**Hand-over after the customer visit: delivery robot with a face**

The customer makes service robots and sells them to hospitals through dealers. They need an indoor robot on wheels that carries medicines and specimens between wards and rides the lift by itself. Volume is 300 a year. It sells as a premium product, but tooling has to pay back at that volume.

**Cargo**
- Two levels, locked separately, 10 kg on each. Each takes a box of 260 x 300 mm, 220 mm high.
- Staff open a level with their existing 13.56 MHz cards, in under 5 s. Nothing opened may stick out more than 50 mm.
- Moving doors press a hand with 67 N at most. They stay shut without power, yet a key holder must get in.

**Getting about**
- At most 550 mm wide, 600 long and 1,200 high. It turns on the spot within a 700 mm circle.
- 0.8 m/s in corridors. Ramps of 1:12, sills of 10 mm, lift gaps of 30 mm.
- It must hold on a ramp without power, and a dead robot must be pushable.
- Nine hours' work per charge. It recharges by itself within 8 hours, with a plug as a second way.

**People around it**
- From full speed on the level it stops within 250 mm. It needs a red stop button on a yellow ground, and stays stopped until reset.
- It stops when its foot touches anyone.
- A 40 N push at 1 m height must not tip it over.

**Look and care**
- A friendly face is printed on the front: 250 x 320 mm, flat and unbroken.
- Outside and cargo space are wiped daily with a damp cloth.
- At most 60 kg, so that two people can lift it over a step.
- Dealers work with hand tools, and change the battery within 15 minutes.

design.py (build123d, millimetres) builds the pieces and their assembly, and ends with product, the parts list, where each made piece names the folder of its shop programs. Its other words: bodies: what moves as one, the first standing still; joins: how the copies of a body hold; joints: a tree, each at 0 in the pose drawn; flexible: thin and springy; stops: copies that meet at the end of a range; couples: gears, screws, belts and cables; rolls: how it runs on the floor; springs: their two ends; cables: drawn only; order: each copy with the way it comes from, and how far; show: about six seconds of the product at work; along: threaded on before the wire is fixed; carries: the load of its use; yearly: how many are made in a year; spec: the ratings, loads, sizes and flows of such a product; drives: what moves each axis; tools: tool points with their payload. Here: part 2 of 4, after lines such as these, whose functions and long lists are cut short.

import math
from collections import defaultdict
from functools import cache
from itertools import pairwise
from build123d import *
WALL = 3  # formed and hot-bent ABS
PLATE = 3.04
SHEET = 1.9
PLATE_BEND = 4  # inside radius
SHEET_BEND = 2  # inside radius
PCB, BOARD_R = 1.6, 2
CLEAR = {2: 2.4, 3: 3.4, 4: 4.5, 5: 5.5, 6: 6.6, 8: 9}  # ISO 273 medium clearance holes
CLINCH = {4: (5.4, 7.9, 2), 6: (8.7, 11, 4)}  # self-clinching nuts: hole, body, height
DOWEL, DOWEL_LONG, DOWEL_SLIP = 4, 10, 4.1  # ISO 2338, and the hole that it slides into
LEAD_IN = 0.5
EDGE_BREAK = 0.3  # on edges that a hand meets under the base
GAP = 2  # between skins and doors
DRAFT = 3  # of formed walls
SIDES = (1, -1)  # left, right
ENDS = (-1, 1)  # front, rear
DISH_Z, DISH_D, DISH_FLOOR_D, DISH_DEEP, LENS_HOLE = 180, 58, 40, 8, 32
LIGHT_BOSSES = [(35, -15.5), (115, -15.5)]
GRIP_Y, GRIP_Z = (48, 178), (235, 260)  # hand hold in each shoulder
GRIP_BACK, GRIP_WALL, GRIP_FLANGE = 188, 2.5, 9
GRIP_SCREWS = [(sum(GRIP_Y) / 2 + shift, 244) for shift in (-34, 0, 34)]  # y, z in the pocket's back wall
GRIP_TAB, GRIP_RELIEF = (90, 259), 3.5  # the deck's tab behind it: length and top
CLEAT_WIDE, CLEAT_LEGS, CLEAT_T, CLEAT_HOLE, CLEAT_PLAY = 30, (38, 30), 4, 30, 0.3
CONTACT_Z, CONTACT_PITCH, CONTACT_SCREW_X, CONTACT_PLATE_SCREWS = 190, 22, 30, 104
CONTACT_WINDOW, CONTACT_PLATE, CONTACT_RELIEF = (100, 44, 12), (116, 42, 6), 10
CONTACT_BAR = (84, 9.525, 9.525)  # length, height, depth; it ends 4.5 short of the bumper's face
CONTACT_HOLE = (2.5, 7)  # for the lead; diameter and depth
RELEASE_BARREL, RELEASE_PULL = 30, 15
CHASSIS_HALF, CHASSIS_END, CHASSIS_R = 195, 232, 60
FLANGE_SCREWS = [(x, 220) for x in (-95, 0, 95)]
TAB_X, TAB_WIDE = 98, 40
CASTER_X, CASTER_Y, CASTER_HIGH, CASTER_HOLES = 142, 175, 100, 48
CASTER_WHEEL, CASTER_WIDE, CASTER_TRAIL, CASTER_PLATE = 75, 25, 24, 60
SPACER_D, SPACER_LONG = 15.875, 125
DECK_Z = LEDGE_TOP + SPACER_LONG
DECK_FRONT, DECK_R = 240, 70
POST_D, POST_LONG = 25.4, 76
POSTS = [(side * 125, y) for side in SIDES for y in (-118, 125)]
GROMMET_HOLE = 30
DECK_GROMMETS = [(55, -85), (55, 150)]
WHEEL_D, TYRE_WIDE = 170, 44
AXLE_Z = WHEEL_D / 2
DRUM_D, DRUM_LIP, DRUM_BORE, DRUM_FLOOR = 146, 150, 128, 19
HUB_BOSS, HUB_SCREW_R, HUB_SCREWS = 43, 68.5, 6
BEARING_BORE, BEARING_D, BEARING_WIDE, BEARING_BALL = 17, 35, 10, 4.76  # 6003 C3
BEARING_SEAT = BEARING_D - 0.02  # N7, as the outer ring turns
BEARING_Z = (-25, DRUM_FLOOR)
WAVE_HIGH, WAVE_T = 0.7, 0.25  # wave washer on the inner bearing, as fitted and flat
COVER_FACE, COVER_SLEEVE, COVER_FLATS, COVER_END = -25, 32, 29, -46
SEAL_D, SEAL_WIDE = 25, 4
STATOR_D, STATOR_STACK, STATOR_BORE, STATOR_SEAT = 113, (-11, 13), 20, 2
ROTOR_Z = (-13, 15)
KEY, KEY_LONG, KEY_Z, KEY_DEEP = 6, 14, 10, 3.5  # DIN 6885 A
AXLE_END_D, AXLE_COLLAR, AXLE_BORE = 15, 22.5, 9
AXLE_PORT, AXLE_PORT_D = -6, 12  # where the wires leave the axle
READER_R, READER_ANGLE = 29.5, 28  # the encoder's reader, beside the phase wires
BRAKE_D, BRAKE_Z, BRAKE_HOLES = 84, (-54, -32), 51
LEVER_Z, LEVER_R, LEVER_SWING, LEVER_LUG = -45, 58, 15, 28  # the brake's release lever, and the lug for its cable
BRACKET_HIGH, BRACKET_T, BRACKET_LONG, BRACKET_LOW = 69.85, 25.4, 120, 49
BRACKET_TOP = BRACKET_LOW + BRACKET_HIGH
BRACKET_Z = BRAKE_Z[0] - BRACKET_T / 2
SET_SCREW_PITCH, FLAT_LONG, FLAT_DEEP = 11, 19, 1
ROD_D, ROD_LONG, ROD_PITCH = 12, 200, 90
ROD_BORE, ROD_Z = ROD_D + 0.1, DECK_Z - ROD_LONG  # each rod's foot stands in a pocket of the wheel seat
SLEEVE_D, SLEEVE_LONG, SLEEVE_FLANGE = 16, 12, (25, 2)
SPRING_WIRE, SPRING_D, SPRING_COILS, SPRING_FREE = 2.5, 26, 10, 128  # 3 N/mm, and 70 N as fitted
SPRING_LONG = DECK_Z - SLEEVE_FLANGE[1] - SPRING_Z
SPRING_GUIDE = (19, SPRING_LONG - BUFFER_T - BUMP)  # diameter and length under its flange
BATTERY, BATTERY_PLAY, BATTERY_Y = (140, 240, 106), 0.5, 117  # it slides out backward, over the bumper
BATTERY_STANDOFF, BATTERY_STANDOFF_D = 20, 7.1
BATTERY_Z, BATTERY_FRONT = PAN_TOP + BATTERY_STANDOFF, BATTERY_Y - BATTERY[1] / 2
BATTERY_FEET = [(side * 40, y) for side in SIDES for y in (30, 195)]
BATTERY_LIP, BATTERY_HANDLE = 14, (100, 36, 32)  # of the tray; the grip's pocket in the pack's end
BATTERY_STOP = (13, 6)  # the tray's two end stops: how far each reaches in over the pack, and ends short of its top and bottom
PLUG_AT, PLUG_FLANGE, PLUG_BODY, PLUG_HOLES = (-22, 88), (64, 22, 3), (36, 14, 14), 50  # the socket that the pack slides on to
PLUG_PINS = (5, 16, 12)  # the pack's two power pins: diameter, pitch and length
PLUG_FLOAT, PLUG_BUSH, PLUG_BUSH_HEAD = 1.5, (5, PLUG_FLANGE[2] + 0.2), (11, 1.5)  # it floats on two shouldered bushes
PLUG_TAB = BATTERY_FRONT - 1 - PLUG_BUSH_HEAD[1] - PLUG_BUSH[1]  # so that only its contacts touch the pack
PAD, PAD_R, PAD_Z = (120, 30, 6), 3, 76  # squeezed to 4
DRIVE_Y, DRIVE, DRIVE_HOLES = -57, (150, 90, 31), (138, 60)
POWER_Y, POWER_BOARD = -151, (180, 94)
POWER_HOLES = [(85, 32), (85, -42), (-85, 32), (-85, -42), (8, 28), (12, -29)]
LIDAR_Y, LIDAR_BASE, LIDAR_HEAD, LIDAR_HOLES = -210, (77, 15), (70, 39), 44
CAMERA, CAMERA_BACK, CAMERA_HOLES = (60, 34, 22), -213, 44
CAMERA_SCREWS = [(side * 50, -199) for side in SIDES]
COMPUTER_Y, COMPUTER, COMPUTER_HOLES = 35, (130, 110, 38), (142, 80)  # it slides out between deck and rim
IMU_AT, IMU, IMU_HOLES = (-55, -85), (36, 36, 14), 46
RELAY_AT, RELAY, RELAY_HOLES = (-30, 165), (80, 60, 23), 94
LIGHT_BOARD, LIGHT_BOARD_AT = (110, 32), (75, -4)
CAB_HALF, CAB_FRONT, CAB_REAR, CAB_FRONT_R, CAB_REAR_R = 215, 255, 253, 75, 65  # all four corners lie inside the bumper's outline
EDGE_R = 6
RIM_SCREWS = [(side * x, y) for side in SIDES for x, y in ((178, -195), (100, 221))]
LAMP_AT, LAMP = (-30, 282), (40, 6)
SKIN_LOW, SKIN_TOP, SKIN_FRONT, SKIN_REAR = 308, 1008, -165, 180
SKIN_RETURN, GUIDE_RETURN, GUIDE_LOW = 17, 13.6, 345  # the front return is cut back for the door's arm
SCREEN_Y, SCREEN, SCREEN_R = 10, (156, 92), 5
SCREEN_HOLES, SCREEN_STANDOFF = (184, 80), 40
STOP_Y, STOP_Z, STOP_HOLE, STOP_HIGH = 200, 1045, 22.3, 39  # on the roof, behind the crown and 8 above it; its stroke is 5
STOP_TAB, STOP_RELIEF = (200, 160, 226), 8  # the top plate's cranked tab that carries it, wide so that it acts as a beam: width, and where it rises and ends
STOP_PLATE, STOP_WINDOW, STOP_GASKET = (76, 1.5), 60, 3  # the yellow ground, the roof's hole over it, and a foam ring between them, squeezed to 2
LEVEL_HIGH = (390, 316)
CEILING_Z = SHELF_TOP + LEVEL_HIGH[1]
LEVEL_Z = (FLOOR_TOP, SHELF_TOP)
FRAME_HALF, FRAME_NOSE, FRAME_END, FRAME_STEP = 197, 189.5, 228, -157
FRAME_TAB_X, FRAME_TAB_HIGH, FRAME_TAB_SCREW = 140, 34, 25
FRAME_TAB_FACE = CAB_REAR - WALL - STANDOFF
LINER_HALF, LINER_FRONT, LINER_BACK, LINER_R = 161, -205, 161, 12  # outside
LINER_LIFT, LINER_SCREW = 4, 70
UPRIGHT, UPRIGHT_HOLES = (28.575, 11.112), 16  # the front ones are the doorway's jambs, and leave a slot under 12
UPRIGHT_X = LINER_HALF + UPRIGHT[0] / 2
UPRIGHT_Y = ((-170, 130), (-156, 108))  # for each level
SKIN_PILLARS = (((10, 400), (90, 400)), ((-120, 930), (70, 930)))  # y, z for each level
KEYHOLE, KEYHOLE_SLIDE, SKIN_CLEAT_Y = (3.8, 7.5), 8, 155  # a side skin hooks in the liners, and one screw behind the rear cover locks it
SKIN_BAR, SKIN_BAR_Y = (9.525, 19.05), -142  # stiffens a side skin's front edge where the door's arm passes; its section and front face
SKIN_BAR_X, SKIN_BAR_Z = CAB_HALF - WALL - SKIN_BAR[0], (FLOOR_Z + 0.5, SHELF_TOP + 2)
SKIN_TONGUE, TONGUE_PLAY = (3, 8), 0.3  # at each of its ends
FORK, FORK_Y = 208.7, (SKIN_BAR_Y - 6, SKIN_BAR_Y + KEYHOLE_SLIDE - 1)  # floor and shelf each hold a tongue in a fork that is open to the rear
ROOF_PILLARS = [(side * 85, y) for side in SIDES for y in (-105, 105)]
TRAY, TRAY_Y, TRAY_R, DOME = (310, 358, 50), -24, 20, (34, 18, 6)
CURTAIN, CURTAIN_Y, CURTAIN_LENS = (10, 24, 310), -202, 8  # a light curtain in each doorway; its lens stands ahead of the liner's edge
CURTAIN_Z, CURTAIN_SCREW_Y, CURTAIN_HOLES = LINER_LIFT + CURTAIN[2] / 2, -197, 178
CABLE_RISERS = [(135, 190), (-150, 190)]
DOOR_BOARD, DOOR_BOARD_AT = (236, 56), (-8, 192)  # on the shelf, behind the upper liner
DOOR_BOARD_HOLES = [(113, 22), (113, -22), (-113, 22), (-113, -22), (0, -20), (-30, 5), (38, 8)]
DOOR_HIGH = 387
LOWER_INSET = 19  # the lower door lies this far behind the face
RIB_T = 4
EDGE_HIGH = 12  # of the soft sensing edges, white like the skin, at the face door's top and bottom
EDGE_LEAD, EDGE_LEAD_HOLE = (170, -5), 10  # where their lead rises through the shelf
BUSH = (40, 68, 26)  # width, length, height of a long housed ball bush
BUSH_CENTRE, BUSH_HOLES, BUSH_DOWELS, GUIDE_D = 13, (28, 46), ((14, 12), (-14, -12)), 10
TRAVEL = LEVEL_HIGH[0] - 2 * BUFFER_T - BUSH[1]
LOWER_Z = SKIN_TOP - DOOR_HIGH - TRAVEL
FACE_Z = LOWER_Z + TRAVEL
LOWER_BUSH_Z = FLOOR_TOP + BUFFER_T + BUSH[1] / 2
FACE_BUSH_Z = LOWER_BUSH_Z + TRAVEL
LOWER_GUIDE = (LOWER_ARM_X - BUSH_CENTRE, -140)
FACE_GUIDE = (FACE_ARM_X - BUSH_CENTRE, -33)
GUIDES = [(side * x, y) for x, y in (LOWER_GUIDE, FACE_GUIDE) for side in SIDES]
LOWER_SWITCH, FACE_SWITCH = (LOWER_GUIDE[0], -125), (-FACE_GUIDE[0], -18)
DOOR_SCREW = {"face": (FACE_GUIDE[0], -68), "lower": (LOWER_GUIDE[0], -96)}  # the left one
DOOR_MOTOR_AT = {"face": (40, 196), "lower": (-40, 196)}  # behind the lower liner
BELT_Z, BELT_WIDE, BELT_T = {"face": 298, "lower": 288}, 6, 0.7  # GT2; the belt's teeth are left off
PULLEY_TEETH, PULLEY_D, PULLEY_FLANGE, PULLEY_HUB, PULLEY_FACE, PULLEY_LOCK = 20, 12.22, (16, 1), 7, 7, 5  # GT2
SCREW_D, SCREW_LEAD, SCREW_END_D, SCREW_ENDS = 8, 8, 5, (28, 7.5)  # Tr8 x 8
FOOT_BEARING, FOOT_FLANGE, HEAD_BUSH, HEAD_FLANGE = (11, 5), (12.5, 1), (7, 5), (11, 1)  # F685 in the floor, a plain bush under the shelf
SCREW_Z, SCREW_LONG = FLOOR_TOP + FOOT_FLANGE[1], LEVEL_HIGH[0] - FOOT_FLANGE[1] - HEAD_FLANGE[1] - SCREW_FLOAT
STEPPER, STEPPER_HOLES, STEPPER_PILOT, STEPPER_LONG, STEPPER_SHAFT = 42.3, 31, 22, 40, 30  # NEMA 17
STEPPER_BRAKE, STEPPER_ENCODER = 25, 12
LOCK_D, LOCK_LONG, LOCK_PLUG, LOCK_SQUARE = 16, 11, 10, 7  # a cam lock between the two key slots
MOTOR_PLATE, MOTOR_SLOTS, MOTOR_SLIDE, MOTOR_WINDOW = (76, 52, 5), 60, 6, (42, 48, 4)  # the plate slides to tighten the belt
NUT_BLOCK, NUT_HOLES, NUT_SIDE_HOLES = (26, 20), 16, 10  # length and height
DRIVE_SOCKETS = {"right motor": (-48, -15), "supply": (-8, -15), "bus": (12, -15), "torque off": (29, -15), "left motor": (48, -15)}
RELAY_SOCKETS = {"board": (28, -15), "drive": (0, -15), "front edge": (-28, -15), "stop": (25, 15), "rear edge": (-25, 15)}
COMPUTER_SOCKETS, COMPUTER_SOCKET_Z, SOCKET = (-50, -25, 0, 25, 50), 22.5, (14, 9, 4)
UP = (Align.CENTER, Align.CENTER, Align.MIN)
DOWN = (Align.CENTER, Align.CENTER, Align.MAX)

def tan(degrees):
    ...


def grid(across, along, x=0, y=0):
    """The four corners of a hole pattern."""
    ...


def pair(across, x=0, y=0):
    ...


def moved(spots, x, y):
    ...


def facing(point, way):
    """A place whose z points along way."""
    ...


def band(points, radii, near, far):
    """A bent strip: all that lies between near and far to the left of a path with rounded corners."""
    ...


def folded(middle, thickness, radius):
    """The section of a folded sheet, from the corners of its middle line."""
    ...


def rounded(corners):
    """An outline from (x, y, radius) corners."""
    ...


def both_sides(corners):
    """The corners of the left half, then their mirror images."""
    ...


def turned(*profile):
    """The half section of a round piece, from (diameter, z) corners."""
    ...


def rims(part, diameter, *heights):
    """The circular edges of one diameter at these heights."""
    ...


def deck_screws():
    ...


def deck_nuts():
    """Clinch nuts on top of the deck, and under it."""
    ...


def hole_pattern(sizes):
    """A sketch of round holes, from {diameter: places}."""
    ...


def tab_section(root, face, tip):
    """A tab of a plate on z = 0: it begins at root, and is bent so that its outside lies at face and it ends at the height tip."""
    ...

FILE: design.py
def make_deck():
    outline = rounded(both_sides([(CHASSIS_HALF, -DECK_FRONT, DECK_R), (CHASSIS_HALF, CHASSIS_END, DECK_R)]))
    clear = {CLEAR[3]: grid(LIDAR_HOLES, LIDAR_HOLES, y=LIDAR_Y), CLEAR[4]: FLANGE_SCREWS, CLEAR[6]: deck_screws(), CLEAR[8]: POSTS, GROMMET_HOLE: DECK_GROMMETS}
    threaded = {3: pair(IMU_HOLES, *IMU_AT), CLINCH[4][0]: sum(deck_nuts(), [])}
    (long, top), face, middle = GRIP_TAB, GRIP_BACK - GRIP_WALL, sum(GRIP_Y) / 2
    root = face - PLATE - PLATE_BEND - GRIP_RELIEF
    with BuildPart() as deck:
        extrude(outline, PLATE)
        extrude(hole_pattern(clear | threaded), PLATE, mode=Mode.SUBTRACT)
        for side in SIDES:  # a tab behind each hand hold
            with Locations((side * CHASSIS_HALF, middle, 0)):
                Box(2 * (CHASSIS_HALF - root), long + 2 * GRIP_RELIEF, PLATE, align=UP, mode=Mode.SUBTRACT)
            extrude(Plane.XZ.offset(-middle) * tab_section(side * root, side * face, top - DECK_Z), long / 2, both=True)
        extrude(Plane.YZ * hole_pattern({CLINCH[4][0]: moved(GRIP_SCREWS, 0, -DECK_Z)}), CHASSIS_HALF, both=True, mode=Mode.SUBTRACT)
    return deck.part


def tapped_spacer(diameter, long, thread):
    with BuildPart() as spacer:
        Cylinder(diameter / 2, long, align=UP)
        chamfer(spacer.edges().filter_by(GeomType.CIRCLE), LEAD_IN)
        for z, way in ((0, -1), (long, 1)):
            with Locations(facing((0, 0, z), (0, 0, way))):
                Cylinder(thread / 2, 3 * thread, align=DOWN, mode=Mode.SUBTRACT)
    return spacer.part


def make_deck_spacer():
    return tapped_spacer(SPACER_D, SPACER_LONG, 6)


def make_cabinet_post():
    return tapped_spacer(POST_D, POST_LONG, 8)


def make_battery_tray():
    """A channel with two lips that the pack slides in up to two end stops, and a tab for the socket; the pack lies on z = 0."""
    half, (x, z), (reach, short) = SHEET / 2, moved([PLUG_AT], 0, -BATTERY_Z)[0], BATTERY_STOP
    side, top, tab, stop = BATTERY[0] / 2 + BATTERY_PLAY + half, BATTERY[2] + BATTERY_PLAY + half, PLUG_TAB - half, BATTERY_FRONT - half
    section = folded(both_sides([(side - BATTERY_LIP, top), (side, top), (side, -half)]), SHEET, SHEET_BEND)
    with BuildPart() as tray:
        extrude(Plane.XZ.offset(-BATTERY_FRONT - 2 * SHEET_BEND) * section, BATTERY[1] - 2 * SHEET_BEND - 1, dir=(0, 1, 0))
        for way in SIDES:
            ear = folded([(way * side, BATTERY_Y), (way * side, stop), (way * (BATTERY[0] / 2 - reach), stop)], SHEET, SHEET_BEND)
            extrude(Plane.XY.offset(short) * ear, BATTERY[2] - 2 * short, dir=(0, 0, 1))
        extrude(Plane.YZ.offset(x) * folded([(BATTERY_Y, -half), (tab, -half), (tab, z + PLUG_FLANGE[1] / 2 + 4)], SHEET, SHEET_BEND), PLUG_FLANGE[0] / 2 + 2, both=True)
        extrude(hole_pattern({BATTERY_STANDOFF_D: BATTERY_FEET}), -SHEET, mode=Mode.SUBTRACT)
        with BuildSketch(Plane.XZ.offset(-tab)):
            with Locations((x, z)):
                RectangleRounded(*[size + 2 * PLUG_FLOAT + 1 for size in PLUG_BODY[:2]], 1)
            with Locations(*pair(PLUG_HOLES, x, z)):
                Circle(CLEAR[3] / 2)
        extrude(amount=SHEET, both=True, mode=Mode.SUBTRACT)
    return tray.part


def make_battery_pad():
    with BuildPart() as pad:
        with BuildSketch():
            RectangleRounded(*PAD[:2], PAD_R)
        extrude(amount=PAD[2])
    return pad.part


def make_camera_bracket():
    """Hangs under the deck, which is z = 0."""
    half, drop = SHEET / 2, DECK_Z - DISH_Z
    x, y = CAMERA_SCREWS[0]
    with BuildPart() as bracket:
        extrude(Plane.YZ * folded([(y + 6, -half), (CAMERA_BACK + half, -half), (CAMERA_BACK + half, -drop - CAMERA[1] / 2)], SHEET, SHEET_BEND), x + 7, both=True)
        extrude(hole_pattern({CLEAR[4]: CAMERA_SCREWS}), -SHEET, mode=Mode.SUBTRACT)
        extrude(Plane.XZ.offset(-CAMERA_BACK) * hole_pattern({CLEAR[3]: pair(CAMERA_HOLES, y=-drop), 18: [(0, -drop)]}), -SHEET, mode=Mode.SUBTRACT)
    return bracket.part


def contact_leads():
    return [(0, way * CONTACT_PITCH / 2) for way in ENDS]


def contact_screws():
    return grid(2 * CONTACT_SCREW_X, CONTACT_PITCH)


def make_contact_plate():
    """Insulates the charging bars from the rear wall, on which it lies at z = 0."""
    with BuildPart() as plate:
        with BuildSketch():
            RectangleRounded(*CONTACT_PLATE)
        extrude(amount=RIB_T)
        extrude(hole_pattern({CLEAR[3]: contact_screws(), CLEAR[4]: pair(CONTACT_PLATE_SCREWS), CLEAR[5]: contact_leads()}), RIB_T, mode=Mode.SUBTRACT)
    return plate.part


def make_contact_bar():
    """Its back is z = 0; the lead is soldered in the middle hole."""
    with BuildPart() as bar:
        Box(*CONTACT_BAR, align=UP)
        extrude(hole_pattern({3: pair(2 * CONTACT_SCREW_X), CONTACT_HOLE[0]: [(0, 0)]}), CONTACT_HOLE[1], mode=Mode.SUBTRACT)
    return bar.part


# Hub motor and suspension


def axle_steps():
    """(diameter, from, to) along the axle; the bearings' inner rings slide on g6 seats, and the stator's seat is a light press."""
    collar = BEARING_Z[0] + BEARING_WIDE + WAVE_HIGH
    return [
        (AXLE_END_D - 0.02, BRAKE_Z[0] - BRACKET_T, BRAKE_Z[0]),
        (BEARING_BORE - 0.02, BRAKE_Z[0], collar),
        (AXLE_COLLAR, collar, STATOR_SEAT),
        (STATOR_BORE + 0.03, STATOR_SEAT, BEARING_Z[1]),
        (BEARING_BORE - 0.02, BEARING_Z[1], BEARING_Z[1] + BEARING_WIDE + 0.5),
    ]


def make_axle():
    steps = axle_steps()
    first, last = steps[0][1], steps[-1][2]
    with BuildPart() as axle:
        revolve(turned((0, first), *[(d, z) for d, *span in steps for z in span], (0, last)), Axis.Z)
        chamfer(rims(axle, AXLE_END_D, first) + rims(axle, BEARING_BORE, last), LEAD_IN)
        chamfer(rims(axle, BEARING_BORE, BRAKE_Z[0]) + rims(axle, STATOR_BORE, BEARING_Z[1]), 0.3)
        with Locations((0, 0, first)):  # the cable's way, and its port beside the stator
            Cylinder(AXLE_BORE / 2, AXLE_PORT + AXLE_PORT_D / 2 - first, align=UP, mode=Mode.SUBTRACT)
        with Locations(facing((0, 0, AXLE_PORT), (-1, 0, 0))):
            Cylinder(AXLE_PORT_D / 2, AXLE_COLLAR, align=UP, mode=Mode.SUBTRACT)
        with Locations((FLAT_DEEP - AXLE_END_D / 2, 0, BRACKET_Z)):  # flat for the set screws
            Box(2, AXLE_END_D, FLAT_LONG, align=(Align.MAX, Align.CENTER, Align.CENTER), mode=Mode.SUBTRACT)
        with BuildSketch(Plane.YZ.offset(KEY_DEEP - STATOR_BORE / 2)):
            with Locations((0, KEY_Z)):
                SlotOverall(KEY_LONG, KEY, rotation=90)
        extrude(amount=-KEY, mode=Mode.SUBTRACT)
    return axle.part


def hub_screws():
    return [(HUB_SCREW_R * math.cos(k * math.tau / HUB_SCREWS), HUB_SCREW_R * math.sin(k * math.tau / HUB_SCREWS)) for k in range(HUB_SCREWS)]


def make_hub_drum():
    mouth, lip, seat = -TYRE_WIDE / 2, TYRE_WIDE / 2, BEARING_Z[1] + BEARING_WIDE
    outside = [(DRUM_D, mouth), (DRUM_D, lip), (DRUM_LIP, lip), (DRUM_LIP, lip + 1.5), (HUB_BOSS + 6, lip + 1.5), (HUB_BOSS, seat + 4), (0, seat + 4)]
    inside = [(0, seat + 1.5), (BEARING_D - 4, seat + 1.5), (BEARING_D - 4, seat), (BEARING_SEAT, seat), (BEARING_SEAT, DRUM_FLOOR),
              (DRUM_BORE - 6, DRUM_FLOOR), (DRUM_BORE - 6, ROTOR_Z[1]), (DRUM_BORE, ROTOR_Z[1]), (DRUM_BORE, mouth)]
    with BuildPart() as drum:
        revolve(turned(*outside, *inside), Axis.Z)
        chamfer(rims(drum, DRUM_D, mouth) + rims(drum, DRUM_BORE, mouth) + rims(drum, BEARING_D, DRUM_FLOOR), LEAD_IN)
        extrude(Plane.XY.offset(mouth) * hole_pattern({4: hub_screws()}), 13, mode=Mode.SUBTRACT)
    return drum.part


def make_hub_cover():
    mouth, inner = -TYRE_WIDE / 2, BEARING_Z[0] + BEARING_WIDE
    spigot = DRUM_BORE - 0.04
    outside = [(COVER_SLEEVE, COVER_END), (COVER_SLEEVE, COVER_FACE - 5), (HUB_BOSS, COVER_FACE - 5), (HUB_BOSS, COVER_FACE), (DRUM_LIP, COVER_FACE), (DRUM_LIP, mouth),
               (spigot, mouth), (spigot, mouth + 2), (HUB_BOSS, mouth + 2), (HUB_BOSS, inner)]
    inside = [(BEARING_SEAT, inner), (BEARING_SEAT, BEARING_Z[0]), (BEARING_D - 4, BEARING_Z[0]), (BEARING_D - 4, BEARING_Z[0] - 1), (BEARING_BORE + 2, BEARING_Z[0] - 1),
              (BEARING_BORE + 2, COVER_END + SEAL_WIDE), (SEAL_D, COVER_END + SEAL_WIDE), (SEAL_D, COVER_END)]
    with BuildPart() as cover:
        revolve(turned(*outside, *inside), Axis.Z)
        chamfer(rims(cover, spigot, mouth + 2) + rims(cover, BEARING_D, inner) + rims(cover, SEAL_D, COVER_END) + rims(cover, COVER_SLEEVE, COVER_END), LEAD_IN)
        chamfer(rims(cover, DRUM_LIP, COVER_FACE) + rims(cover, HUB_BOSS, COVER_FACE - 5), EDGE_BREAK)
        with Locations(*[(0, side * (COVER_FLATS / 2 + 5), COVER_END) for side in SIDES]):  # flats that drive the brake disc
            Box(COVER_SLEEVE, 10, BRAKE_Z[1] - COVER_END, align=UP, mode=Mode.SUBTRACT)
        extrude(Plane.XY.offset(COVER_FACE) * hole_pattern({CLEAR[4]: hub_screws()}), 5, mode=Mode.SUBTRACT)
    return cover.part


def make_tyre():
    bore, tread, half = DRUM_D / 2 + 0.02, WHEEL_D / 2, TYRE_WIDE / 2
    upper = [(tread, 3, 0), (tread - 0.4, half - 1, 8), (DRUM_LIP / 2, half, 0), (bore, half, 0)]
    with BuildPart() as tyre:
        revolve(Plane.XZ * rounded(upper + [(r, -z, radius) for r, z, radius in reversed(upper)]), Axis.Z)
    return tyre.part


def bracket_spots(z):
    """The mouths of the wheel bracket's two rod bores, in its face that lies at this height of the robot."""
    return [(AXLE_Z - z, end * ROD_PITCH / 2, 0) for end in ENDS]


def make_wheel_bracket():
    """The axle's seat is the origin; z runs outward along the axle, and x down."""
    top = AXLE_Z - BRACKET_TOP
    with BuildPart() as bracket:
        with Locations((top, 0, 0)):
            Box(BRACKET_HIGH, BRACKET_LONG, BRACKET_T, align=(Align.MIN, Align.CENTER, Align.CENTER))
        extrude(hole_pattern({AXLE_END_D: [(0, 0)], CLEAR[4]: grid(BRAKE_HOLES, BRAKE_HOLES)}), BRACKET_T, both=True, mode=Mode.SUBTRACT)
        chamfer(rims(bracket, AXLE_END_D, BRACKET_T / 2), 0.3)
        with Locations(*[facing(spot, (-1, 0, 0)) for spot in bracket_spots(BRACKET_TOP)]):
            Hole(SLEEVE_D / 2)
        chamfer(rims(bracket, SLEEVE_D, 0), LEAD_IN)
        with Locations(*[facing((top, 0, end * SET_SCREW_PITCH / 2), (-1, 0, 0)) for end in ENDS]):
            Hole(3, -top)
    return bracket.part


def rod_sleeve(outside, long):
    """A flanged sleeve on a wheel's rod; the flange's underside is z = 0."""
    flange, thick = SLEEVE_FLANGE
    with BuildPart() as sleeve:
        revolve(turned((ROD_BORE, -long), (outside, -long), (outside, 0), (flange, 0), (flange, thick), (ROD_BORE, thick)), Axis.Z)
        chamfer(rims(sleeve, outside, -long), LEAD_IN)
        chamfer(rims(sleeve, ROD_BORE, -long), LEAD_IN / 2)
    return sleeve.part


def make_sleeve():
    return rod_sleeve(SLEEVE_D + 0.04, SLEEVE_LONG)


def make_spring_guide():
    """The spring's upper seat under the deck; its lower end stops the wheel's way up."""
    return rod_sleeve(*SPRING_GUIDE)


def make_wheel_spring():
    return tube(SPRING_D, SPRING_D - 2 * SPRING_WIRE, SPRING_LONG)


def tube(outside, bore, long, z=0):
    with BuildPart() as ring:
        revolve(turned((bore, z), (outside, z), (outside, z + long), (bore, z + long)), Axis.Z)
    return ring.part


# Cabinet frame


def uprights(level):
    return [(side * UPRIGHT_X, y) for side in SIDES for y in UPRIGHT_Y[level]]


def upright_screws(level):
    return [hole for spot in uprights(level) for hole in pair(UPRIGHT_HOLES, *spot)]


def lead_screws():
    return [(side * x, y) for x, y in DOOR_SCREW.values() for side in SIDES]


def motor_plate_screws():
    return [hole for spot in DOOR_MOTOR_AT.values() for hole in pair(MOTOR_SLOTS, *spot)]


def skin_screws():
    return pair(2 * (CAB_HALF - WALL - CLEAT_HOLE), y=SKIN_CLEAT_Y)


def fork_outline():
    """The corners of the left fork; its mouth flares to lead the tongue in."""
    (front, rear), inner, outer, root = FORK_Y, SKIN_BAR_X - TONGUE_PLAY, SKIN_BAR_X + SKIN_TONGUE[0] + TONGUE_PLAY, SKIN_BAR_Y - 1
    return [(FRAME_HALF, front, 2), (FORK, front, 2), (FORK, rear, 0), (outer, rear, 2), (outer, root, 1), (inner, root, 1), (inner, rear, 2), (FRAME_HALF, rear, 2)]


def frame_plate(way, holes, forks=True):
    """A plate on z = 0 whose rear edge carries two tabs, bent up (way 1) or down; those above the floor are notched for the light curtains' leads."""
    flank = [(FRAME_NOSE, -FRAME_END, 50), (FRAME_NOSE, FRAME_STEP, 0), (FRAME_HALF, FRAME_STEP, 4), *fork_outline() * forks, (FRAME_HALF, FRAME_END, 30)]
    outline = rounded(both_sides(flank))
    base = 0 if way > 0 else PLATE
    section = tab_section(FRAME_END - 5, FRAME_TAB_FACE, base + way * FRAME_TAB_HIGH)
    with BuildPart() as plate:
        extrude(outline, PLATE)
        for side in SIDES:
            extrude(Plane.YZ.offset(side * FRAME_TAB_X) * section, TAB_WIDE / 2, both=True)
            if way < 0:
                with Locations((side * (LINER_HALF + CURTAIN[1] - 0.5), CURTAIN_Y - CURTAIN[1] / 2, 0)):
                    Box(2 * CURTAIN[1], 2 * CURTAIN[1] + 1, PLATE, align=UP, mode=Mode.SUBTRACT)
        extrude(hole_pattern({GROMMET_HOLE: CABLE_RISERS} | holes), PLATE, mode=Mode.SUBTRACT)
        extrude(Plane.XZ.offset(-FRAME_TAB_FACE) * hole_pattern({CLINCH[4][0]: pair(2 * FRAME_TAB_X, y=base + way * FRAME_TAB_SCREW)}), PLATE, mode=Mode.SUBTRACT)
    return plate.part


def make_floor_plate():
    plate = frame_plate(1, {CLEAR[5]: GUIDES + upright_screws(0), CLEAR[8]: POSTS, CLINCH[4][0]: RIM_SCREWS + motor_plate_screws(), 8: [LOWER_SWITCH], FOOT_BEARING[0]: lead_screws()})
    with BuildPart() as floor:
        add(plate)
        with BuildSketch():
            with Locations(*DOOR_MOTOR_AT.values()):
                RectangleRounded(*MOTOR_WINDOW)
        extrude(amount=PLATE, mode=Mode.SUBTRACT)
    return floor.part


def make_shelf():
    clear = {CLEAR[5]: GUIDES + upright_screws(0) + upright_screws(1), HEAD_BUSH[0]: lead_screws(), EDGE_LEAD_HOLE: [EDGE_LEAD]}
    return frame_plate(-1, clear | {3: moved(DOOR_BOARD_HOLES, *DOOR_BOARD_AT), CLINCH[4][0]: skin_screws(), 8: [FACE_SWITCH]})


def make_top_plate():
    plate = frame_plate(-1, {CLEAR[4]: ROOF_PILLARS, CLEAR[5]: upright_screws(1), 4: grid(*SCREEN_HOLES, y=SCREEN_Y)}, forks=False)
    (wide, riser, tip), half, seat = STOP_TAB, PLATE / 2, STOP_Z - STOP_PLATE[1] - CEILING_Z
    root = riser - half - PLATE_BEND - 1
    with BuildPart() as top:
        add(plate)
        with BuildSketch():
            with Locations((0, FRAME_END)):
                Rectangle(wide, 2 * (FRAME_END - root))
            with Locations(*pair(wide + STOP_RELIEF, y=FRAME_END)):
                SlotCenterToCenter(2 * (FRAME_END - root), STOP_RELIEF, rotation=90)
        extrude(amount=PLATE, mode=Mode.SUBTRACT)
        extrude(Plane.YZ * folded([(root, half), (riser, half), (riser, seat - half), (tip, seat - half)], PLATE, PLATE_BEND), wide / 2, both=True)
        extrude(Plane.XY.offset(seat) * hole_pattern({STOP_HOLE: [(0, STOP_Y)]}), -PLATE, mode=Mode.SUBTRACT)
    return top.part


def liner_screw_heights(level):
    return LINER_SCREW, LEVEL_HIGH[level] - LINER_SCREW


def upright(level):
    """Its -x edge lies against the liner."""
    with BuildPart() as bar:
        Box(*UPRIGHT, LEVEL_HIGH[level], align=UP)
        with Locations(*[facing((x, y, z), (0, 0, way)) for x, y in pair(UPRIGHT_HOLES) for z, way in ((0, -1), (LEVEL_HIGH[level], 1))]):
            Hole(2.5, 13)
        with Locations(*[facing((-UPRIGHT[0] / 2, 0, z), (-1, 0, 0)) for z in liner_screw_heights(level)]):
            Hole(2, 13)
    return bar.part


def make_lower_upright():
    return upright(0)


def make_upper_upright():
    return upright(1)


def liner_screws(level):
    return [(y, z) for y in UPRIGHT_Y[level] for z in liner_screw_heights(level)]


def curtain_screws():
    return [(CURTAIN_SCREW_Y, CURTAIN_Z + way * CURTAIN_HOLES / 2) for way in ENDS]


def liner(level):
    """Sides and back of one compartment; z = 0 is its floor."""
    half, (slot, eye) = WALL / 2, KEYHOLE
    section = folded(both_sides([(LINER_HALF - half, LINER_FRONT), (LINER_HALF - half, LINER_BACK - half)]), WALL, LINER_R)
    pillars = moved(SKIN_PILLARS[level], 0, -LEVEL_Z[level])
    with BuildPart() as walls:
        extrude(Plane.XY.offset(LINER_LIFT) * section, LEVEL_HIGH[level] - LINER_LIFT - 1, dir=(0, 0, 1))
        extrude(Plane.YZ * hole_pattern({CLEAR[4]: liner_screws(level), CLEAR[3]: curtain_screws()}), CAB_HALF, both=True, mode=Mode.SUBTRACT)
        with BuildSketch(Plane.YZ):  # keyholes for the side skins
            with Locations(*moved(pillars, KEYHOLE_SLIDE / 2, 0)):
                SlotCenterToCenter(KEYHOLE_SLIDE, slot)
            with Locations(*moved(pillars, KEYHOLE_SLIDE, 0)):
                Circle(eye / 2)
        extrude(amount=CAB_HALF, both=True, mode=Mode.SUBTRACT)
    return walls.part


def make_lower_liner():
    return liner(0)


def make_upper_liner():
    return liner(1)

def tray_body(inset=0, past=0):
    """The tray as a solid that stands on z = 0; its domes locate it either way round, over the posts' screws on the floor and two rubber feet on the shelf."""
    wide, long, high = TRAY
    foot, top, rise = DOME
    with BuildPart() as body:
        for z in (inset, high + past):
            edge = inset + (high - z) * tan(2 * DRAFT)
            with BuildSketch(Plane.XY.offset(z)):
                with Locations((0, TRAY_Y)):
                    RectangleRounded(wide - 2 * edge, long - 2 * edge, TRAY_R - edge)
        loft()
        fillet(body.edges().group_by(Axis.Z)[0], EDGE_R - inset)
        with Locations(*[(x, TRAY_Y + end * (y - TRAY_Y), inset) for x, y in POSTS for end in ENDS]):
            Cone(foot / 2 + inset / 3, top / 2 + inset / 3, rise, align=UP, mode=Mode.SUBTRACT)
    return body.part


def make_cargo_tray():
    with BuildPart() as tray:
        add(tray_body())
        add(tray_body(WALL, 1), mode=Mode.SUBTRACT)
    return tray.part


# Door mechanism


def bush_screws(guide, z):
    return grid(*BUSH_HOLES, guide[1], z)


def bush_dowels(guide, z, side):
    return [(guide[1] + side * y, z + rise) for y, rise in BUSH_DOWELS]


def nut_block_screws(door, z):
    return [(DOOR_SCREW[door][1], z + way * NUT_SIDE_HOLES / 2) for way in ENDS]


def stiffener(door, guide, bush_z, front, radius, side_view):
    """A rolled frame behind a door, with an arm on each side that two dowels set on its bush; side_view gives its (y, z) corners."""
    low, top, arm_x = min(z for _, z, _ in side_view), side_view[-1][1], guide[0] + BUSH_CENTRE
    section = band(both_sides([(arm_x, 0), (arm_x, front)]), [radius] * 2, 0, SHEET)
    with BuildPart() as frame:
        extrude(Plane.XY.offset(low) * section, top - low, dir=(0, 0, 1))
        extrude(Plane.YZ * rounded(side_view), CAB_HALF, both=True, mode=Mode.INTERSECT)
        with BuildSketch(Plane.XZ):
            with Locations(*grid(122, 170, y=(side_view[0][1] + top) / 2)):
                RectangleRounded(98, 140, 15)
        extrude(amount=CAB_FRONT, mode=Mode.SUBTRACT)
        for side in SIDES:
            holes = {CLEAR[5]: bush_screws(guide, bush_z), CLEAR[4]: nut_block_screws(door, bush_z), DOWEL: bush_dowels(guide, bush_z, side)}
            extrude(Plane.YZ * hole_pattern(holes), side * CAB_HALF, mode=Mode.SUBTRACT)
    return frame.part


def make_face_stiffener():
    """It stands between the door's ribs, and its sides lie flush with their inner edges."""
    low, high = FACE_BUSH_Z - BUSH[1] / 2, FACE_BUSH_Z + BUSH[1] / 2
    foot, top = FACE_Z + EDGE_HIGH + RIB_T, SKIN_TOP - EDGE_HIGH - RIB_T
    neck, tail = GUIDE_LOW + TRAVEL + GAP, FACE_GUIDE[1] + BUSH[0] / 2 + 1
    view = [(-CAB_FRONT, foot, 0), (-177, foot, 0), (-177, neck, 5), (-150, neck, 5), (-150, low, 3), (tail, low, 3), (tail, high, 3), (-177, high, 5), (-177, top, 0), (-CAB_FRONT, top, 0)]
    return stiffener("face", FACE_GUIDE, FACE_BUSH_Z, WALL + SHEET - CAB_FRONT, 63, view)


def make_lower_stiffener():
    """It nests in the door, flush with its top."""
    low, high, top = LOWER_BUSH_Z - BUSH[1] / 2, LOWER_BUSH_Z + BUSH[1] / 2, LOWER_Z + DOOR_HIGH
    tail, inset = DOOR_SCREW["lower"][1] + NUT_BLOCK[0] / 2, LOWER_INSET + WALL + SHEET
    view = [(-CAB_FRONT, low, 0), (tail, low, 3), (tail, high, 3), (-168, high, 5), (-168, top, 0), (-CAB_FRONT, top, 0)]
    return stiffener("lower", LOWER_GUIDE, LOWER_BUSH_Z, inset - CAB_FRONT, CAB_FRONT_R - inset, view)


def make_nut_block():
    """Sits on a lead nut, about its axis; the door's arm bears on its +x face."""
    long, high = NUT_BLOCK
    with BuildPart() as block:
        with Locations((BUSH_CENTRE, 0, 0)):
            Box(2 * BUSH_CENTRE - 1, long, high, align=(Align.MAX, Align.CENTER, Align.CENTER))
        fillet(block.edges().filter_by(Axis.Z).group_by(Axis.X)[0], 6)
        with Locations((0, 0, high / 2)):
            Hole(5.2)
            with GridLocations(0, NUT_HOLES, 1, 2):
                Hole(CLEAR[3] / 2)
        with Locations(*[facing((BUSH_CENTRE, 0, way * NUT_SIDE_HOLES / 2), (1, 0, 0)) for way in ENDS]):
            Hole(2, BUSH_CENTRE)
    return block.part


def make_motor_plate():
    with BuildPart() as plate:
        with BuildSketch():
            RectangleRounded(*MOTOR_PLATE)
            with Locations(*pair(MOTOR_SLOTS)):
                SlotCenterToCenter(MOTOR_SLIDE, CLEAR[4], rotation=90, mode=Mode.SUBTRACT)
        extrude(amount=PLATE)
        extrude(hole_pattern({STEPPER_PILOT + 0.3: [(0, 0)], CLEAR[3]: grid(STEPPER_HOLES, STEPPER_HOLES)}), PLATE, mode=Mode.SUBTRACT)
    return plate.part


# Circuit boards


def board(size, holes, diameter=3.2):
    with BuildPart() as bare:
        with BuildSketch():
            RectangleRounded(*size, BOARD_R)
            with Locations(*holes):
                Circle(diameter / 2, mode=Mode.SUBTRACT)
        extrude(amount=PCB)
    return bare.part


def make_power_board():
    return board(POWER_BOARD, POWER_HOLES)


def make_door_board():
    return board(DOOR_BOARD, DOOR_BOARD_HOLES)


def light_board_holes():
    return [(u - LIGHT_BOARD_AT[0], v - LIGHT_BOARD_AT[1]) for u, v in LIGHT_BOSSES]


def make_light_board():
    return board(LIGHT_BOARD, light_board_holes())


# Bought parts


def shank(thread, long):
    return [(0, -long), (0.8 * thread, -long), (thread, 0.1 * thread - long), (thread, 0)]


def with_socket(profile, top, key, deep):
    with BuildPart() as screw:
        revolve(profile, Axis.Z)
        with BuildSketch(Plane.XY.offset(top)):
            RegularPolygon(key / 2, 6, major_radius=False)
        extrude(amount=-deep, mode=Mode.SUBTRACT)
    return screw.part


@cache
def button_screw(thread, long):
    """ISO 7380."""
    head, high, key = {3: (5.7, 1.65, 2), 4: (7.6, 2.2, 2.5), 5: (9.5, 2.75, 3), 6: (10.5, 3.3, 4), 8: (14, 4.4, 5)}[thread]
    return with_socket(turned(*shank(thread, long), (head, 0), (head, 0.15 * high), (0.85 * head, 0.55 * high), (0.55 * head, high), (0, high)), high, key, 0.6 * high)


@cache
def cap_screw(thread, long):
    """ISO 4762."""
    head, key = {3: (5.5, 2.5), 4: (7, 3)}[thread]
    return with_socket(turned(*shank(thread, long), (head, 0), (head, thread), (0, thread)), thread, key, 0.55 * thread)


@cache
def set_screw(thread, long):
    """ISO 4026."""
    return with_socket(turned(*shank(thread, long), (0, 0)), 0, thread / 2, 0.6 * thread)


@cache
def tapping_screw(thread, long):
    head, high = 1.9 * thread, 0.83 * thread
    with BuildPart() as screw:
        revolve(turned((0, -long), (0.2 * thread, -long), (thread, 0.8 * thread - long), (thread, 0), (head, 0), (head, 0.55 * high), (0.68 * head, high), (0, high)), Axis.Z)
        with Locations((0, 0, high)):
            for turn in (0, 90):
                Box(head / 2, thread / 5, high, rotation=(0, 0, turn), mode=Mode.SUBTRACT)
    return screw.part


@cache
def standoff(thread, long):
    """Hexagon standoff on z = 0 with a stud 6 long below."""
    with BuildPart() as spacer:
        with BuildSketch():
            RegularPolygon({3: 5.5, 4: 7}[thread] / 2, 6, major_radius=False)
        extrude(amount=long)
        Cylinder(thread / 2, 6, align=DOWN)
        with Locations((0, 0, long)):
            Hole(thread / 2, 2 * thread)
    return spacer.part


@cache
def thin_nut(thread, across, high):
    with BuildPart() as nut:
        with BuildSketch():
            RegularPolygon(across / 2, 6, major_radius=False)
            Circle(thread / 2, mode=Mode.SUBTRACT)
        extrude(amount=high)
    return nut.part


@cache
def clinch_nut(thread, shank):
    """Its body stands on z = 0."""
    hole, body, high = CLINCH[thread]
    with BuildPart() as nut:
        revolve(turned((thread, -shank), (hole, -shank), (hole, 0), (body, 0), (body, high), (thread, high)), Axis.Z)
    return nut.part


def make_tray_stud():
    """A rubber foot that sticks on z = 0."""
    with BuildPart() as foot:
        Cone(8.4, 10, 5, align=DOWN)
    return foot.part


def make_grommet():
    """For a plate that lies on z = 0; its tapered lip is pushed through from above."""
    bore, flange, lip, top = 24, 34, GROMMET_HOLE + 2, PLATE + 3
    with BuildPart() as grommet:
        revolve(turned((bore, -3), (GROMMET_HOLE - 1, -3), (lip, -0.8), (lip, 0), (GROMMET_HOLE, 0), (GROMMET_HOLE, PLATE), (flange, PLATE), (flange, top), (bore, top)))
        fillet(rims(grommet, flange, top) + rims(grommet, bore, -3, top), 1.5)
    return grommet.part


def make_caster_plate():
    with BuildPart() as plate:
        with BuildSketch():
            RectangleRounded(CASTER_PLATE, CASTER_PLATE, 5)
            with GridLocations(CASTER_HOLES, CASTER_HOLES, 2, 2):
                Circle(CLEAR[6] / 2, mode=Mode.SUBTRACT)
        extrude(amount=-2)
        revolve(turned((0, -2), (29, -2), (37, -5.6), (8, -5.6), (8, -12.2), (11.6, -12.2), (7, -14), (0, -14)), Axis.Z)  # upper race and king pin
    return plate.part


def caster_axle():
    return facing((0, CASTER_TRAIL, CASTER_WHEEL / 2 - CASTER_HIGH), (1, 0, 0))


def make_caster_fork():
    leg, axle_z = CASTER_WIDE / 2 + 2.5, CASTER_WHEEL / 2 - CASTER_HIGH
    with BuildPart() as fork:
        extrude(Plane.XZ * folded(both_sides([(leg, -CASTER_HIGH), (leg, -11)]), 2, 2), CASTER_WHEEL, both=True)
        extrude(Plane.YZ * rounded([(-20, -9, 0), (20, -9, 0), (CASTER_TRAIL + 9, axle_z - 8, 7), (CASTER_TRAIL - 7, axle_z - 8, 7), (-20, -18, 0)]), CASTER_PLATE, both=True, mode=Mode.INTERSECT)
        revolve(turned((0, -10), (40, -10), (37, -5.8), (0, -5.8)), Axis.Z)  # lower race
        Cylinder(4.1, 14, align=DOWN, mode=Mode.SUBTRACT)
        with Locations(caster_axle()):
            Cylinder(3, 2 * leg + 2)
        with Locations(*[caster_axle() * Pos(0, 0, side * (leg + 2)) for side in SIDES]):
            Cylinder(5, 2)
    return fork.part


def make_caster_wheel():
    half = CASTER_WIDE / 2
    upper = [(3.1, half + 1.3, 0), (8, half + 1.3, 0), (8, 4, 0), (CASTER_WHEEL / 2 - 9, 4, 0), (CASTER_WHEEL / 2 - 9, half, 0), (CASTER_WHEEL / 2, half, 4)]
    with BuildPart() as wheel:
        revolve(Plane.XZ * rounded(upper + [(r, -z, radius) for r, z, radius in reversed(upper)]), Axis.Z)
    return wheel.part


def make_stator():
    """27 wound teeth on a keyed carrier."""
    (low, high), web, hub = STATOR_STACK, STATOR_SEAT + 5, BEARING_Z[1] - 1.5
    with BuildPart() as stator:
        revolve(turned((STATOR_BORE, STATOR_SEAT), (68, STATOR_SEAT), (68, low), (STATOR_D, low), (STATOR_D, high), (68, high), (68, web), (32, web), (32, hub), (STATOR_BORE, hub)), Axis.Z)
        with Locations((0, 0, (low + high) / 2)):
            with PolarLocations(STATOR_D / 2, 27):
                Box(6, 2, high - low, mode=Mode.SUBTRACT)
            with PolarLocations(45, 27):
                Box(15, 7.5, high - low + 9)
        with Locations((KEY_DEEP - STATOR_BORE / 2, 0, 0)):
            Box(KEY + 0.3, KEY, 40, align=(Align.MAX, Align.CENTER, Align.CENTER), mode=Mode.SUBTRACT)
    return stator.part


def make_rotor():
    """30 magnets in a steel ring."""
    low, high = ROTOR_Z
    with BuildPart() as rotor:
        add(tube(DRUM_BORE - 0.05, STATOR_D + 1.2, high - low, low))
        with Locations((0, 0, (low + high) / 2)):
            with PolarLocations(STATOR_D / 2, 30):
                Box(7, 1, high - low, mode=Mode.SUBTRACT)
    return rotor.part


def make_key():
    with BuildPart() as key:
        with BuildSketch(Plane.YZ.offset(KEY_DEEP - STATOR_BORE / 2)):
            with Locations((0, KEY_Z)):
                SlotOverall(KEY_LONG, KEY, rotation=90)
        extrude(amount=-KEY)
    return key.part


def make_encoder_reader():
    with BuildPart() as reader:
        with Locations((-READER_R, 0, STATOR_SEAT)):
            Box(7, 14, 21, align=DOWN)
    return reader.part


def bearing_ring(bore, outside, track, mode):
    """One ring of a wheel bearing; the row of balls is drawn on the outer ring, and its track in the inner one."""
    with BuildPart() as ring:
        add(tube(outside, bore, BEARING_WIDE))
        with Locations((0, 0, BEARING_WIDE / 2)):
            Torus((BEARING_BORE + BEARING_D) / 4, track / 2, mode=mode)
    return ring.part


def make_wave_washer():
    """Three waves, at the fitted height."""
    wave = (WAVE_HIGH - WAVE_T) / 2
    turns = [k * math.tau / 36 for k in range(36)]
    edges = [Edge.make_spline([(d / 2 * math.cos(a), d / 2 * math.sin(a), wave + wave * math.cos(3 * a)) for a in turns], periodic=True) for d in (BEARING_BORE + 0.2, AXLE_COLLAR)]
    with BuildPart() as washer:
        extrude(Face.make_surface_from_curves(*edges), WAVE_T, dir=(0, 0, 1))
    return washer.part


def make_brake_body():
    """Coil, armature and counter plate, with the disc's room between them and a cable lug on each side of the lever."""
    low, high = BRAKE_Z
    with BuildPart() as brake:
        add(tube(BRAKE_D, COVER_SLEEVE + 4, high - low, low))
        with Locations(*[(-LEVER_R - 6, end * (LEVER_LUG + 1.5), LEVER_Z) for end in ENDS]):
            Box(LEVER_R - 20, 3, 14, align=(Align.MIN, Align.CENTER, Align.CENTER))
        with Locations(facing((-LEVER_R, 0, LEVER_Z), (0, 1, 0))):
            Cylinder(1.25, BRAKE_D, mode=Mode.SUBTRACT)
        add(tube(62, COVER_SLEEVE, 6.2, high - 8.6), mode=Mode.SUBTRACT)
        add(tube(BRAKE_D + 2.4, BRAKE_D - 4, 2.2, LEVER_Z - 1.1), mode=Mode.SUBTRACT)
        extrude(Plane.XY.offset(low) * hole_pattern({4: grid(BRAKE_HOLES, BRAKE_HOLES)}), 12, mode=Mode.SUBTRACT)
    return brake.part


def make_brake_lever():
    """A cam ring that lifts the armature as it turns."""
    with BuildPart() as lever:
        with BuildSketch(Plane.XY.offset(LEVER_Z)):
            with Locations((-LEVER_R / 2, 0)):
                SlotCenterToCenter(LEVER_R, 10)
            Circle(BRAKE_D / 2 + 1)
            Circle(BRAKE_D / 2 - 1.9, mode=Mode.SUBTRACT)
        extrude(amount=1, both=True)
    return lever.part


def make_release_barrel():
    """Its collar sits on the panel, at z = 0."""
    with BuildPart() as barrel:
        revolve(turned((6.1, -RELEASE_BARREL), (12, -RELEASE_BARREL), (12, 0), (16, 0), (16, 2), (6.1, 2)), Axis.Z)
    return barrel.part


def make_release_knob():
    with BuildPart() as knob:
        revolve(turned((0, 4 - RELEASE_BARREL), (6, 4 - RELEASE_BARREL), (6, 2), (9, 2), (9, 9), (22, 9), (22, 14), (0, 14)), Axis.Z)
        fillet(rims(knob, 22, 9, 14), 1.5)
    return knob.part


def make_key_lock():
    """The lock's barrel; its bezel sits on the panel, at z = 0."""
    bore = LOCK_PLUG + 0.1
    with BuildPart() as lock:
        revolve(turned((bore, -LOCK_LONG), (LOCK_D, -LOCK_LONG), (LOCK_D, 0), (19, 0), (18, 2), (bore, 2)), Axis.Z)
    return lock.part


def make_lock_plug():
    """Turns in the barrel, and ends in a square that carries the shutter."""
    end, square = LOCK_LONG + 0.2, SHEET - 0.2
    with BuildPart() as plug:
        revolve(turned((0, -end), (LOCK_PLUG, -end), (LOCK_PLUG, 2), (14, 2), (14, 3), (0, 3)), Axis.Z)
        with Locations((0, 0, -end)):
            Box(LOCK_SQUARE, LOCK_SQUARE, square, align=DOWN)
        with Locations((0, 0, -end - square)):
            Cylinder(2.5, 11, align=UP, mode=Mode.SUBTRACT)
        with Locations((0, 0, 3)):  # keyway
            Box(7, 1.5, 2, align=DOWN, mode=Mode.SUBTRACT)
    return plug.part


def make_brake_disc():
    low = BRAKE_Z[1] - 8.5
    with BuildPart() as disc:
        add(tube(60, COVER_SLEEVE + 0.1, 6, low))
        with Locations(*[(0, side * (COVER_FLATS / 2 + 2.05), low) for side in SIDES]):  # flats in its bore
            Box(20, 4, 6, align=UP)
    return disc.part


def make_door_rod():
    return tapped_spacer(GUIDE_D - 0.01, LEVEL_HIGH[0], 5)


def make_wheel_rod():
    return tapped_spacer(ROD_D - 0.01, ROD_LONG, 6)


def make_dowel():
    with BuildPart() as dowel:
        Cylinder(DOWEL / 2, DOWEL_LONG, align=UP)
        chamfer(dowel.edges().filter_by(GeomType.CIRCLE), 0.4)
    return dowel.part


def make_ball_bush():
    """Its shaft is the z axis, and its seat faces +x."""
    wide, long, high = BUSH
    with BuildPart() as bush:
        extrude(rounded([(BUSH_CENTRE, -wide / 2, 0), (BUSH_CENTRE, wide / 2, 0), (BUSH_CENTRE - 21, wide / 2, 1), (BUSH_CENTRE - 21, 10, 0), (BUSH_CENTRE - high, 6, 0),
                         (BUSH_CENTRE - high, -6, 0), (BUSH_CENTRE - 21, -10, 0), (BUSH_CENTRE - 21, -wide / 2, 1)]), long / 2, both=True)
        Cylinder(GUIDE_D / 2 + 0.02, long, mode=Mode.SUBTRACT)
        extrude(Plane.YZ.offset(BUSH_CENTRE) * hole_pattern({5: grid(*BUSH_HOLES), DOWEL: BUSH_DOWELS}), -12, mode=Mode.SUBTRACT)
    return bush.part


def make_door_motor():
    """Its face is z = 0; behind it lie the power-off brake with its release lever, and the encoder with a keyed socket."""
    with BuildPart() as motor:
        Box(STEPPER, STEPPER, STEPPER_LONG, align=DOWN)
        chamfer(motor.edges().filter_by(Axis.Z), 4.5)
        Cylinder(STEPPER_PILOT / 2, 2, align=UP)
        with Locations((0, 0, -STEPPER_LONG)):
            Cylinder(19, STEPPER_BRAKE, align=DOWN)
            Cylinder(15, STEPPER_BRAKE + STEPPER_ENCODER, align=DOWN)
            Box(*SOCKET[:2], STEPPER_BRAKE + STEPPER_ENCODER + SOCKET[2], align=DOWN)
        with Locations((0, 0, -STEPPER_LONG - STEPPER_BRAKE / 2)):
            Box(10, 42, 3, align=(Align.CENTER, Align.MAX, Align.CENTER))
        with Locations((0, 0, 2)):
            Hole(SCREW_END_D / 2 + 0.05, 12)
        extrude(hole_pattern({3: grid(STEPPER_HOLES, STEPPER_HOLES)}), -4.5, mode=Mode.SUBTRACT)
    return motor.part


def make_motor_shaft():
    with BuildPart() as shaft:
        revolve(turned((0, -9.8), (SCREW_END_D, -9.8), (SCREW_END_D, STEPPER_SHAFT), (0, STEPPER_SHAFT)), Axis.Z)
        chamfer(rims(shaft, SCREW_END_D, STEPPER_SHAFT), LEAD_IN)
    return shaft.part


def pulley_screws():
    """The places of a pulley's two set screws, z pointing out from the shaft."""
    return [Rot(0, 0, turn) * facing((SCREW_END_D / 2, 0, PULLEY_HUB / 2), (1, 0, 0)) for turn in (0, 90)]


def make_pulley():
    """The hub's end is z = 0."""
    (flange, thick), teeth = PULLEY_FLANGE, PULLEY_HUB + PULLEY_FLANGE[1]
    with BuildPart() as pulley:
        Cylinder(flange / 2, teeth, align=UP)
        with BuildSketch(Plane.XY.offset(teeth)):
            Circle(PULLEY_D / 2)
            with PolarLocations(PULLEY_D / 2 - 0.15, PULLEY_TEETH):
                Circle(0.6, mode=Mode.SUBTRACT)
        extrude(amount=PULLEY_FACE)
        with Locations((0, 0, teeth + PULLEY_FACE)):
            Cylinder(flange / 2, thick, align=UP)
        Cylinder(SCREW_END_D / 2 + 0.01, 2 * flange, mode=Mode.SUBTRACT)
        with Locations(*[spot * Pos(0, 0, -1) for spot in pulley_screws()]):
            Cylinder(1.5, flange, align=UP, mode=Mode.SUBTRACT)
    return pulley.part


def belt(door):
    """Lies round the motor's pulley and those of both lead screws."""
    x, y = DOOR_SCREW[door]
    with BuildPart() as loop:
        for grow, mode in ((BELT_T, Mode.ADD), (0, Mode.SUBTRACT)):
            with BuildSketch(Plane.XY.offset(BELT_Z[door])):
                Polygon((-x, y), (x, y), DOOR_MOTOR_AT[door], align=None)
                offset(amount=PULLEY_D / 2 + grow)
            extrude(amount=BELT_WIDE / 2, both=True, mode=mode)
    return loop.part


def make_lead_screw():
    """The shoulder that stands on the bearing is z = 0."""
    low, top = -SCREW_ENDS[0], SCREW_LONG + SCREW_ENDS[1]
    steps = [(SCREW_END_D, low, 0), (SCREW_D, 0, SCREW_LONG), (SCREW_END_D, SCREW_LONG, top)]
    with BuildPart() as screw:
        revolve(turned((0, low), *[(d, z) for d, *span in steps for z in span], (0, top)), Axis.Z)
        chamfer(rims(screw, SCREW_END_D, low, top), LEAD_IN)
    return screw.part


def make_lead_nut():
    """The flange's top is z = 0."""
    with BuildPart() as nut:
        revolve(turned((8.1, -5), (10.2, -5), (10.2, -3.5), (21.8, -3.5), (21.8, 0), (10.2, 0), (10.2, 10), (8.1, 10)), Axis.Z)
        extrude(hole_pattern({3: [(0, end * NUT_HOLES / 2) for end in ENDS]}), -3.5, mode=Mode.SUBTRACT)
    return nut.part


def flanged(bore, body, flange):
    """A bush or ring whose flange sits on z = 0; body and flange are (diameter, length)."""
    (outside, long), (wide, thick) = body, flange
    with BuildPart() as ring:
        revolve(turned((bore, thick - long), (outside, thick - long), (outside, 0), (wide, 0), (wide, thick), (bore, thick)), Axis.Z)
    return ring.part


def curtain_holes():
    """(y, z) from the bar's middle."""
    return moved(curtain_screws(), -CURTAIN_Y, -CURTAIN_Z)


def make_light_curtain():
    """Emitter or receiver, about its middle; the lens looks along -x, and ends flush with the liner's inside."""
    thick, wide, long = CURTAIN
    with BuildPart() as bar:
        Box(*CURTAIN)
        with Locations((-thick / 2, -wide / 2, 0)):
            Box(WALL, CURTAIN_LENS, long, align=(Align.MAX, Align.MIN, Align.CENTER))
        extrude(Plane.YZ * hole_pattern({3: curtain_holes()}), thick, both=True, mode=Mode.SUBTRACT)
    return bar.part


def barrel(diameter, long):
    """A round sensor whose face is z = 0."""
    with BuildPart() as sensor:
        Cylinder(diameter / 2, long, align=DOWN)
        chamfer(sensor.edges().filter_by(GeomType.CIRCLE), LEAD_IN)
    return sensor.part


def panel_part(bezel, rise, body, long):
    """A switch or socket whose bezel sits on the panel, at z = 0."""
    with BuildPart() as part:
        revolve(turned((0, -long), (body, -long), (body, 0), (bezel, 0), (bezel - 1, rise), (0.7 * body, rise), (0.7 * body, rise - 0.5), (0, rise - 0.5)), Axis.Z)
    return part.part


def make_stop_button():
    with BuildPart() as button:
        revolve(Plane.XZ * rounded([(0, -19, 0), (11, -19, 0), (11, 0, 0), (14.75, 0, 0), (14.75, 11, 1.2), (9, 11, 0), (9, 20, 0), (20, 20, 1.5), (20, STOP_HIGH, 9), (0, STOP_HIGH, 0)]), Axis.Z)
    return button.part


def make_stop_contacts():
    with BuildPart() as contacts:
        with Locations((0, 0, -19)):
            Box(20, 38, 28, align=DOWN)
            Box(29.5, 29.5, 6, align=DOWN)
    return contacts.part


def make_status_lamp():
    """Its flange lies behind the rim's wall, whose outside is z = 0."""
    with BuildPart() as lamp:
        with BuildSketch():
            SlotOverall(*LAMP)
        extrude(amount=-WALL)
        with Locations((0, 0, -WALL)):
            Box(LAMP[0] + 8, LAMP[1] + 6, 4, align=DOWN)
    return lamp.part


def cased(size, holes=(), thread=4, fins=0, sockets=(), on_top=()):
    """An electronics case on z = 0, with a foot plate out to its screw holes; sockets are (x, end, z) on its long faces, or on_top."""
    wide, deep, high = size
    with BuildPart() as case:
        Box(wide, deep, high, align=UP)
        fillet(case.edges().filter_by(Axis.Z), 3)
        if holes:
            Box(2 * holes[0][0] + 3 * thread, deep, 2, align=UP)
            extrude(hole_pattern({CLEAR[thread]: holes}), 2, mode=Mode.SUBTRACT)
        if fins:
            with Locations((0, 0, high)), GridLocations((wide - 16) / fins, 0, fins, 1):
                Box(4, deep, 8, align=DOWN, mode=Mode.SUBTRACT)
        for x, end, z in sockets:
            with Locations(facing((x, end * deep / 2, z), (0, end, 0))):
                Box(SOCKET[1], *SOCKET[::2], align=UP)
        for x, y in on_top:
            with Locations((x, y, high)):
                Box(*SOCKET, align=UP)
    return case.part


def make_computer():
    return cased(COMPUTER, grid(*COMPUTER_HOLES), fins=12, sockets=[(x, end, COMPUTER_SOCKET_Z) for x in COMPUTER_SOCKETS for end in ENDS])


def make_servo_drive():
    return cased((DRIVE[0] - 26, *DRIVE[1:]), grid(*DRIVE_HOLES), on_top=DRIVE_SOCKETS.values())


def make_safety_relay():
    return cased(RELAY, pair(RELAY_HOLES), on_top=RELAY_SOCKETS.values())


def make_imu():
    return cased(IMU, pair(IMU_HOLES), 3, sockets=[(0, 1, IMU[2] / 2)])


def make_battery():
    """Its plug lies sunk in the front end, and a grip in the rear one."""
    (wide, high, deep), (x, z) = BATTERY_HANDLE, PLUG_AT
    with BuildPart() as pack:
        Box(*BATTERY, align=UP)
        fillet(pack.edges(), 5)
        with Locations((x, -BATTERY[1] / 2, z - BATTERY_Z)):
            Box(PLUG_BODY[0] + 1, 2 * PLUG_BODY[2] + 1, PLUG_BODY[1] + 1, mode=Mode.SUBTRACT)
        extrude(Plane.XZ.offset(BATTERY[1] / 2 - PLUG_BODY[2] - 0.5) * hole_pattern({PLUG_PINS[0]: pair(PLUG_PINS[1], x, z - BATTERY_Z)}), PLUG_PINS[2])
        with Locations((0, BATTERY[1] / 2, BATTERY[2] - high + 6)):
            Box(wide, 2 * deep, high, mode=Mode.SUBTRACT)
        with Locations((0, BATTERY[1] / 2, BATTERY[2] - high / 2 + 6)):
            Box(wide, 8, high / 3, align=(Align.CENTER, Align.MAX, Align.MAX))
    return pack.part


def make_battery_socket():
    """The back of its flange is z = 0, and its tapered nose points along z."""
    (wide, high, long), thick = PLUG_BODY, PLUG_FLANGE[2]
    with BuildPart() as socket:
        Box(wide, high, long, align=DOWN)
        Box(wide, high, thick + long, align=UP)
        chamfer(socket.edges().group_by(Axis.Z)[-1], PLUG_FLOAT + LEAD_IN)
        Box(*PLUG_FLANGE, align=UP)
        extrude(hole_pattern({PLUG_BUSH[0] + 2 * PLUG_FLOAT: pair(PLUG_HOLES)}), thick, mode=Mode.SUBTRACT)
        extrude(Plane.XY.offset(thick + long) * hole_pattern({PLUG_PINS[0]: pair(PLUG_PINS[1])}), -PLUG_PINS[2], mode=Mode.SUBTRACT)
    return socket.part


def make_socket_bush():
    """It stands on the tray's tab, at z = 0."""
    (shoulder, long), (head, high) = PLUG_BUSH, PLUG_BUSH_HEAD
    with BuildPart() as bush:
        revolve(turned((3, 0), (shoulder, 0), (shoulder, long), (head, long), (head, long + high), (3, long + high)), Axis.Z)
    return bush.part


def make_lidar():
    (side, base), (head, high) = LIDAR_BASE, LIDAR_HEAD
    with BuildPart() as lidar:
        Box(side, side, base, align=UP)
        fillet(lidar.edges().filter_by(Axis.Z), 16)
        Cylinder(head / 2, high, align=UP)
        fillet(rims(lidar, head, high), 3)
        extrude(hole_pattern({3: grid(LIDAR_HOLES, LIDAR_HOLES)}), 6, mode=Mode.SUBTRACT)
    return lidar.part


def make_camera():
    """Its back is z = 0."""
    with BuildPart() as camera:
        Box(*CAMERA, align=UP)
        fillet(camera.edges().filter_by(Axis.Z), 5)
        Cylinder(13, CAMERA[2] + 7, align=UP)
        extrude(hole_pattern({3: pair(CAMERA_HOLES)}), 6, mode=Mode.SUBTRACT)
    return camera.part
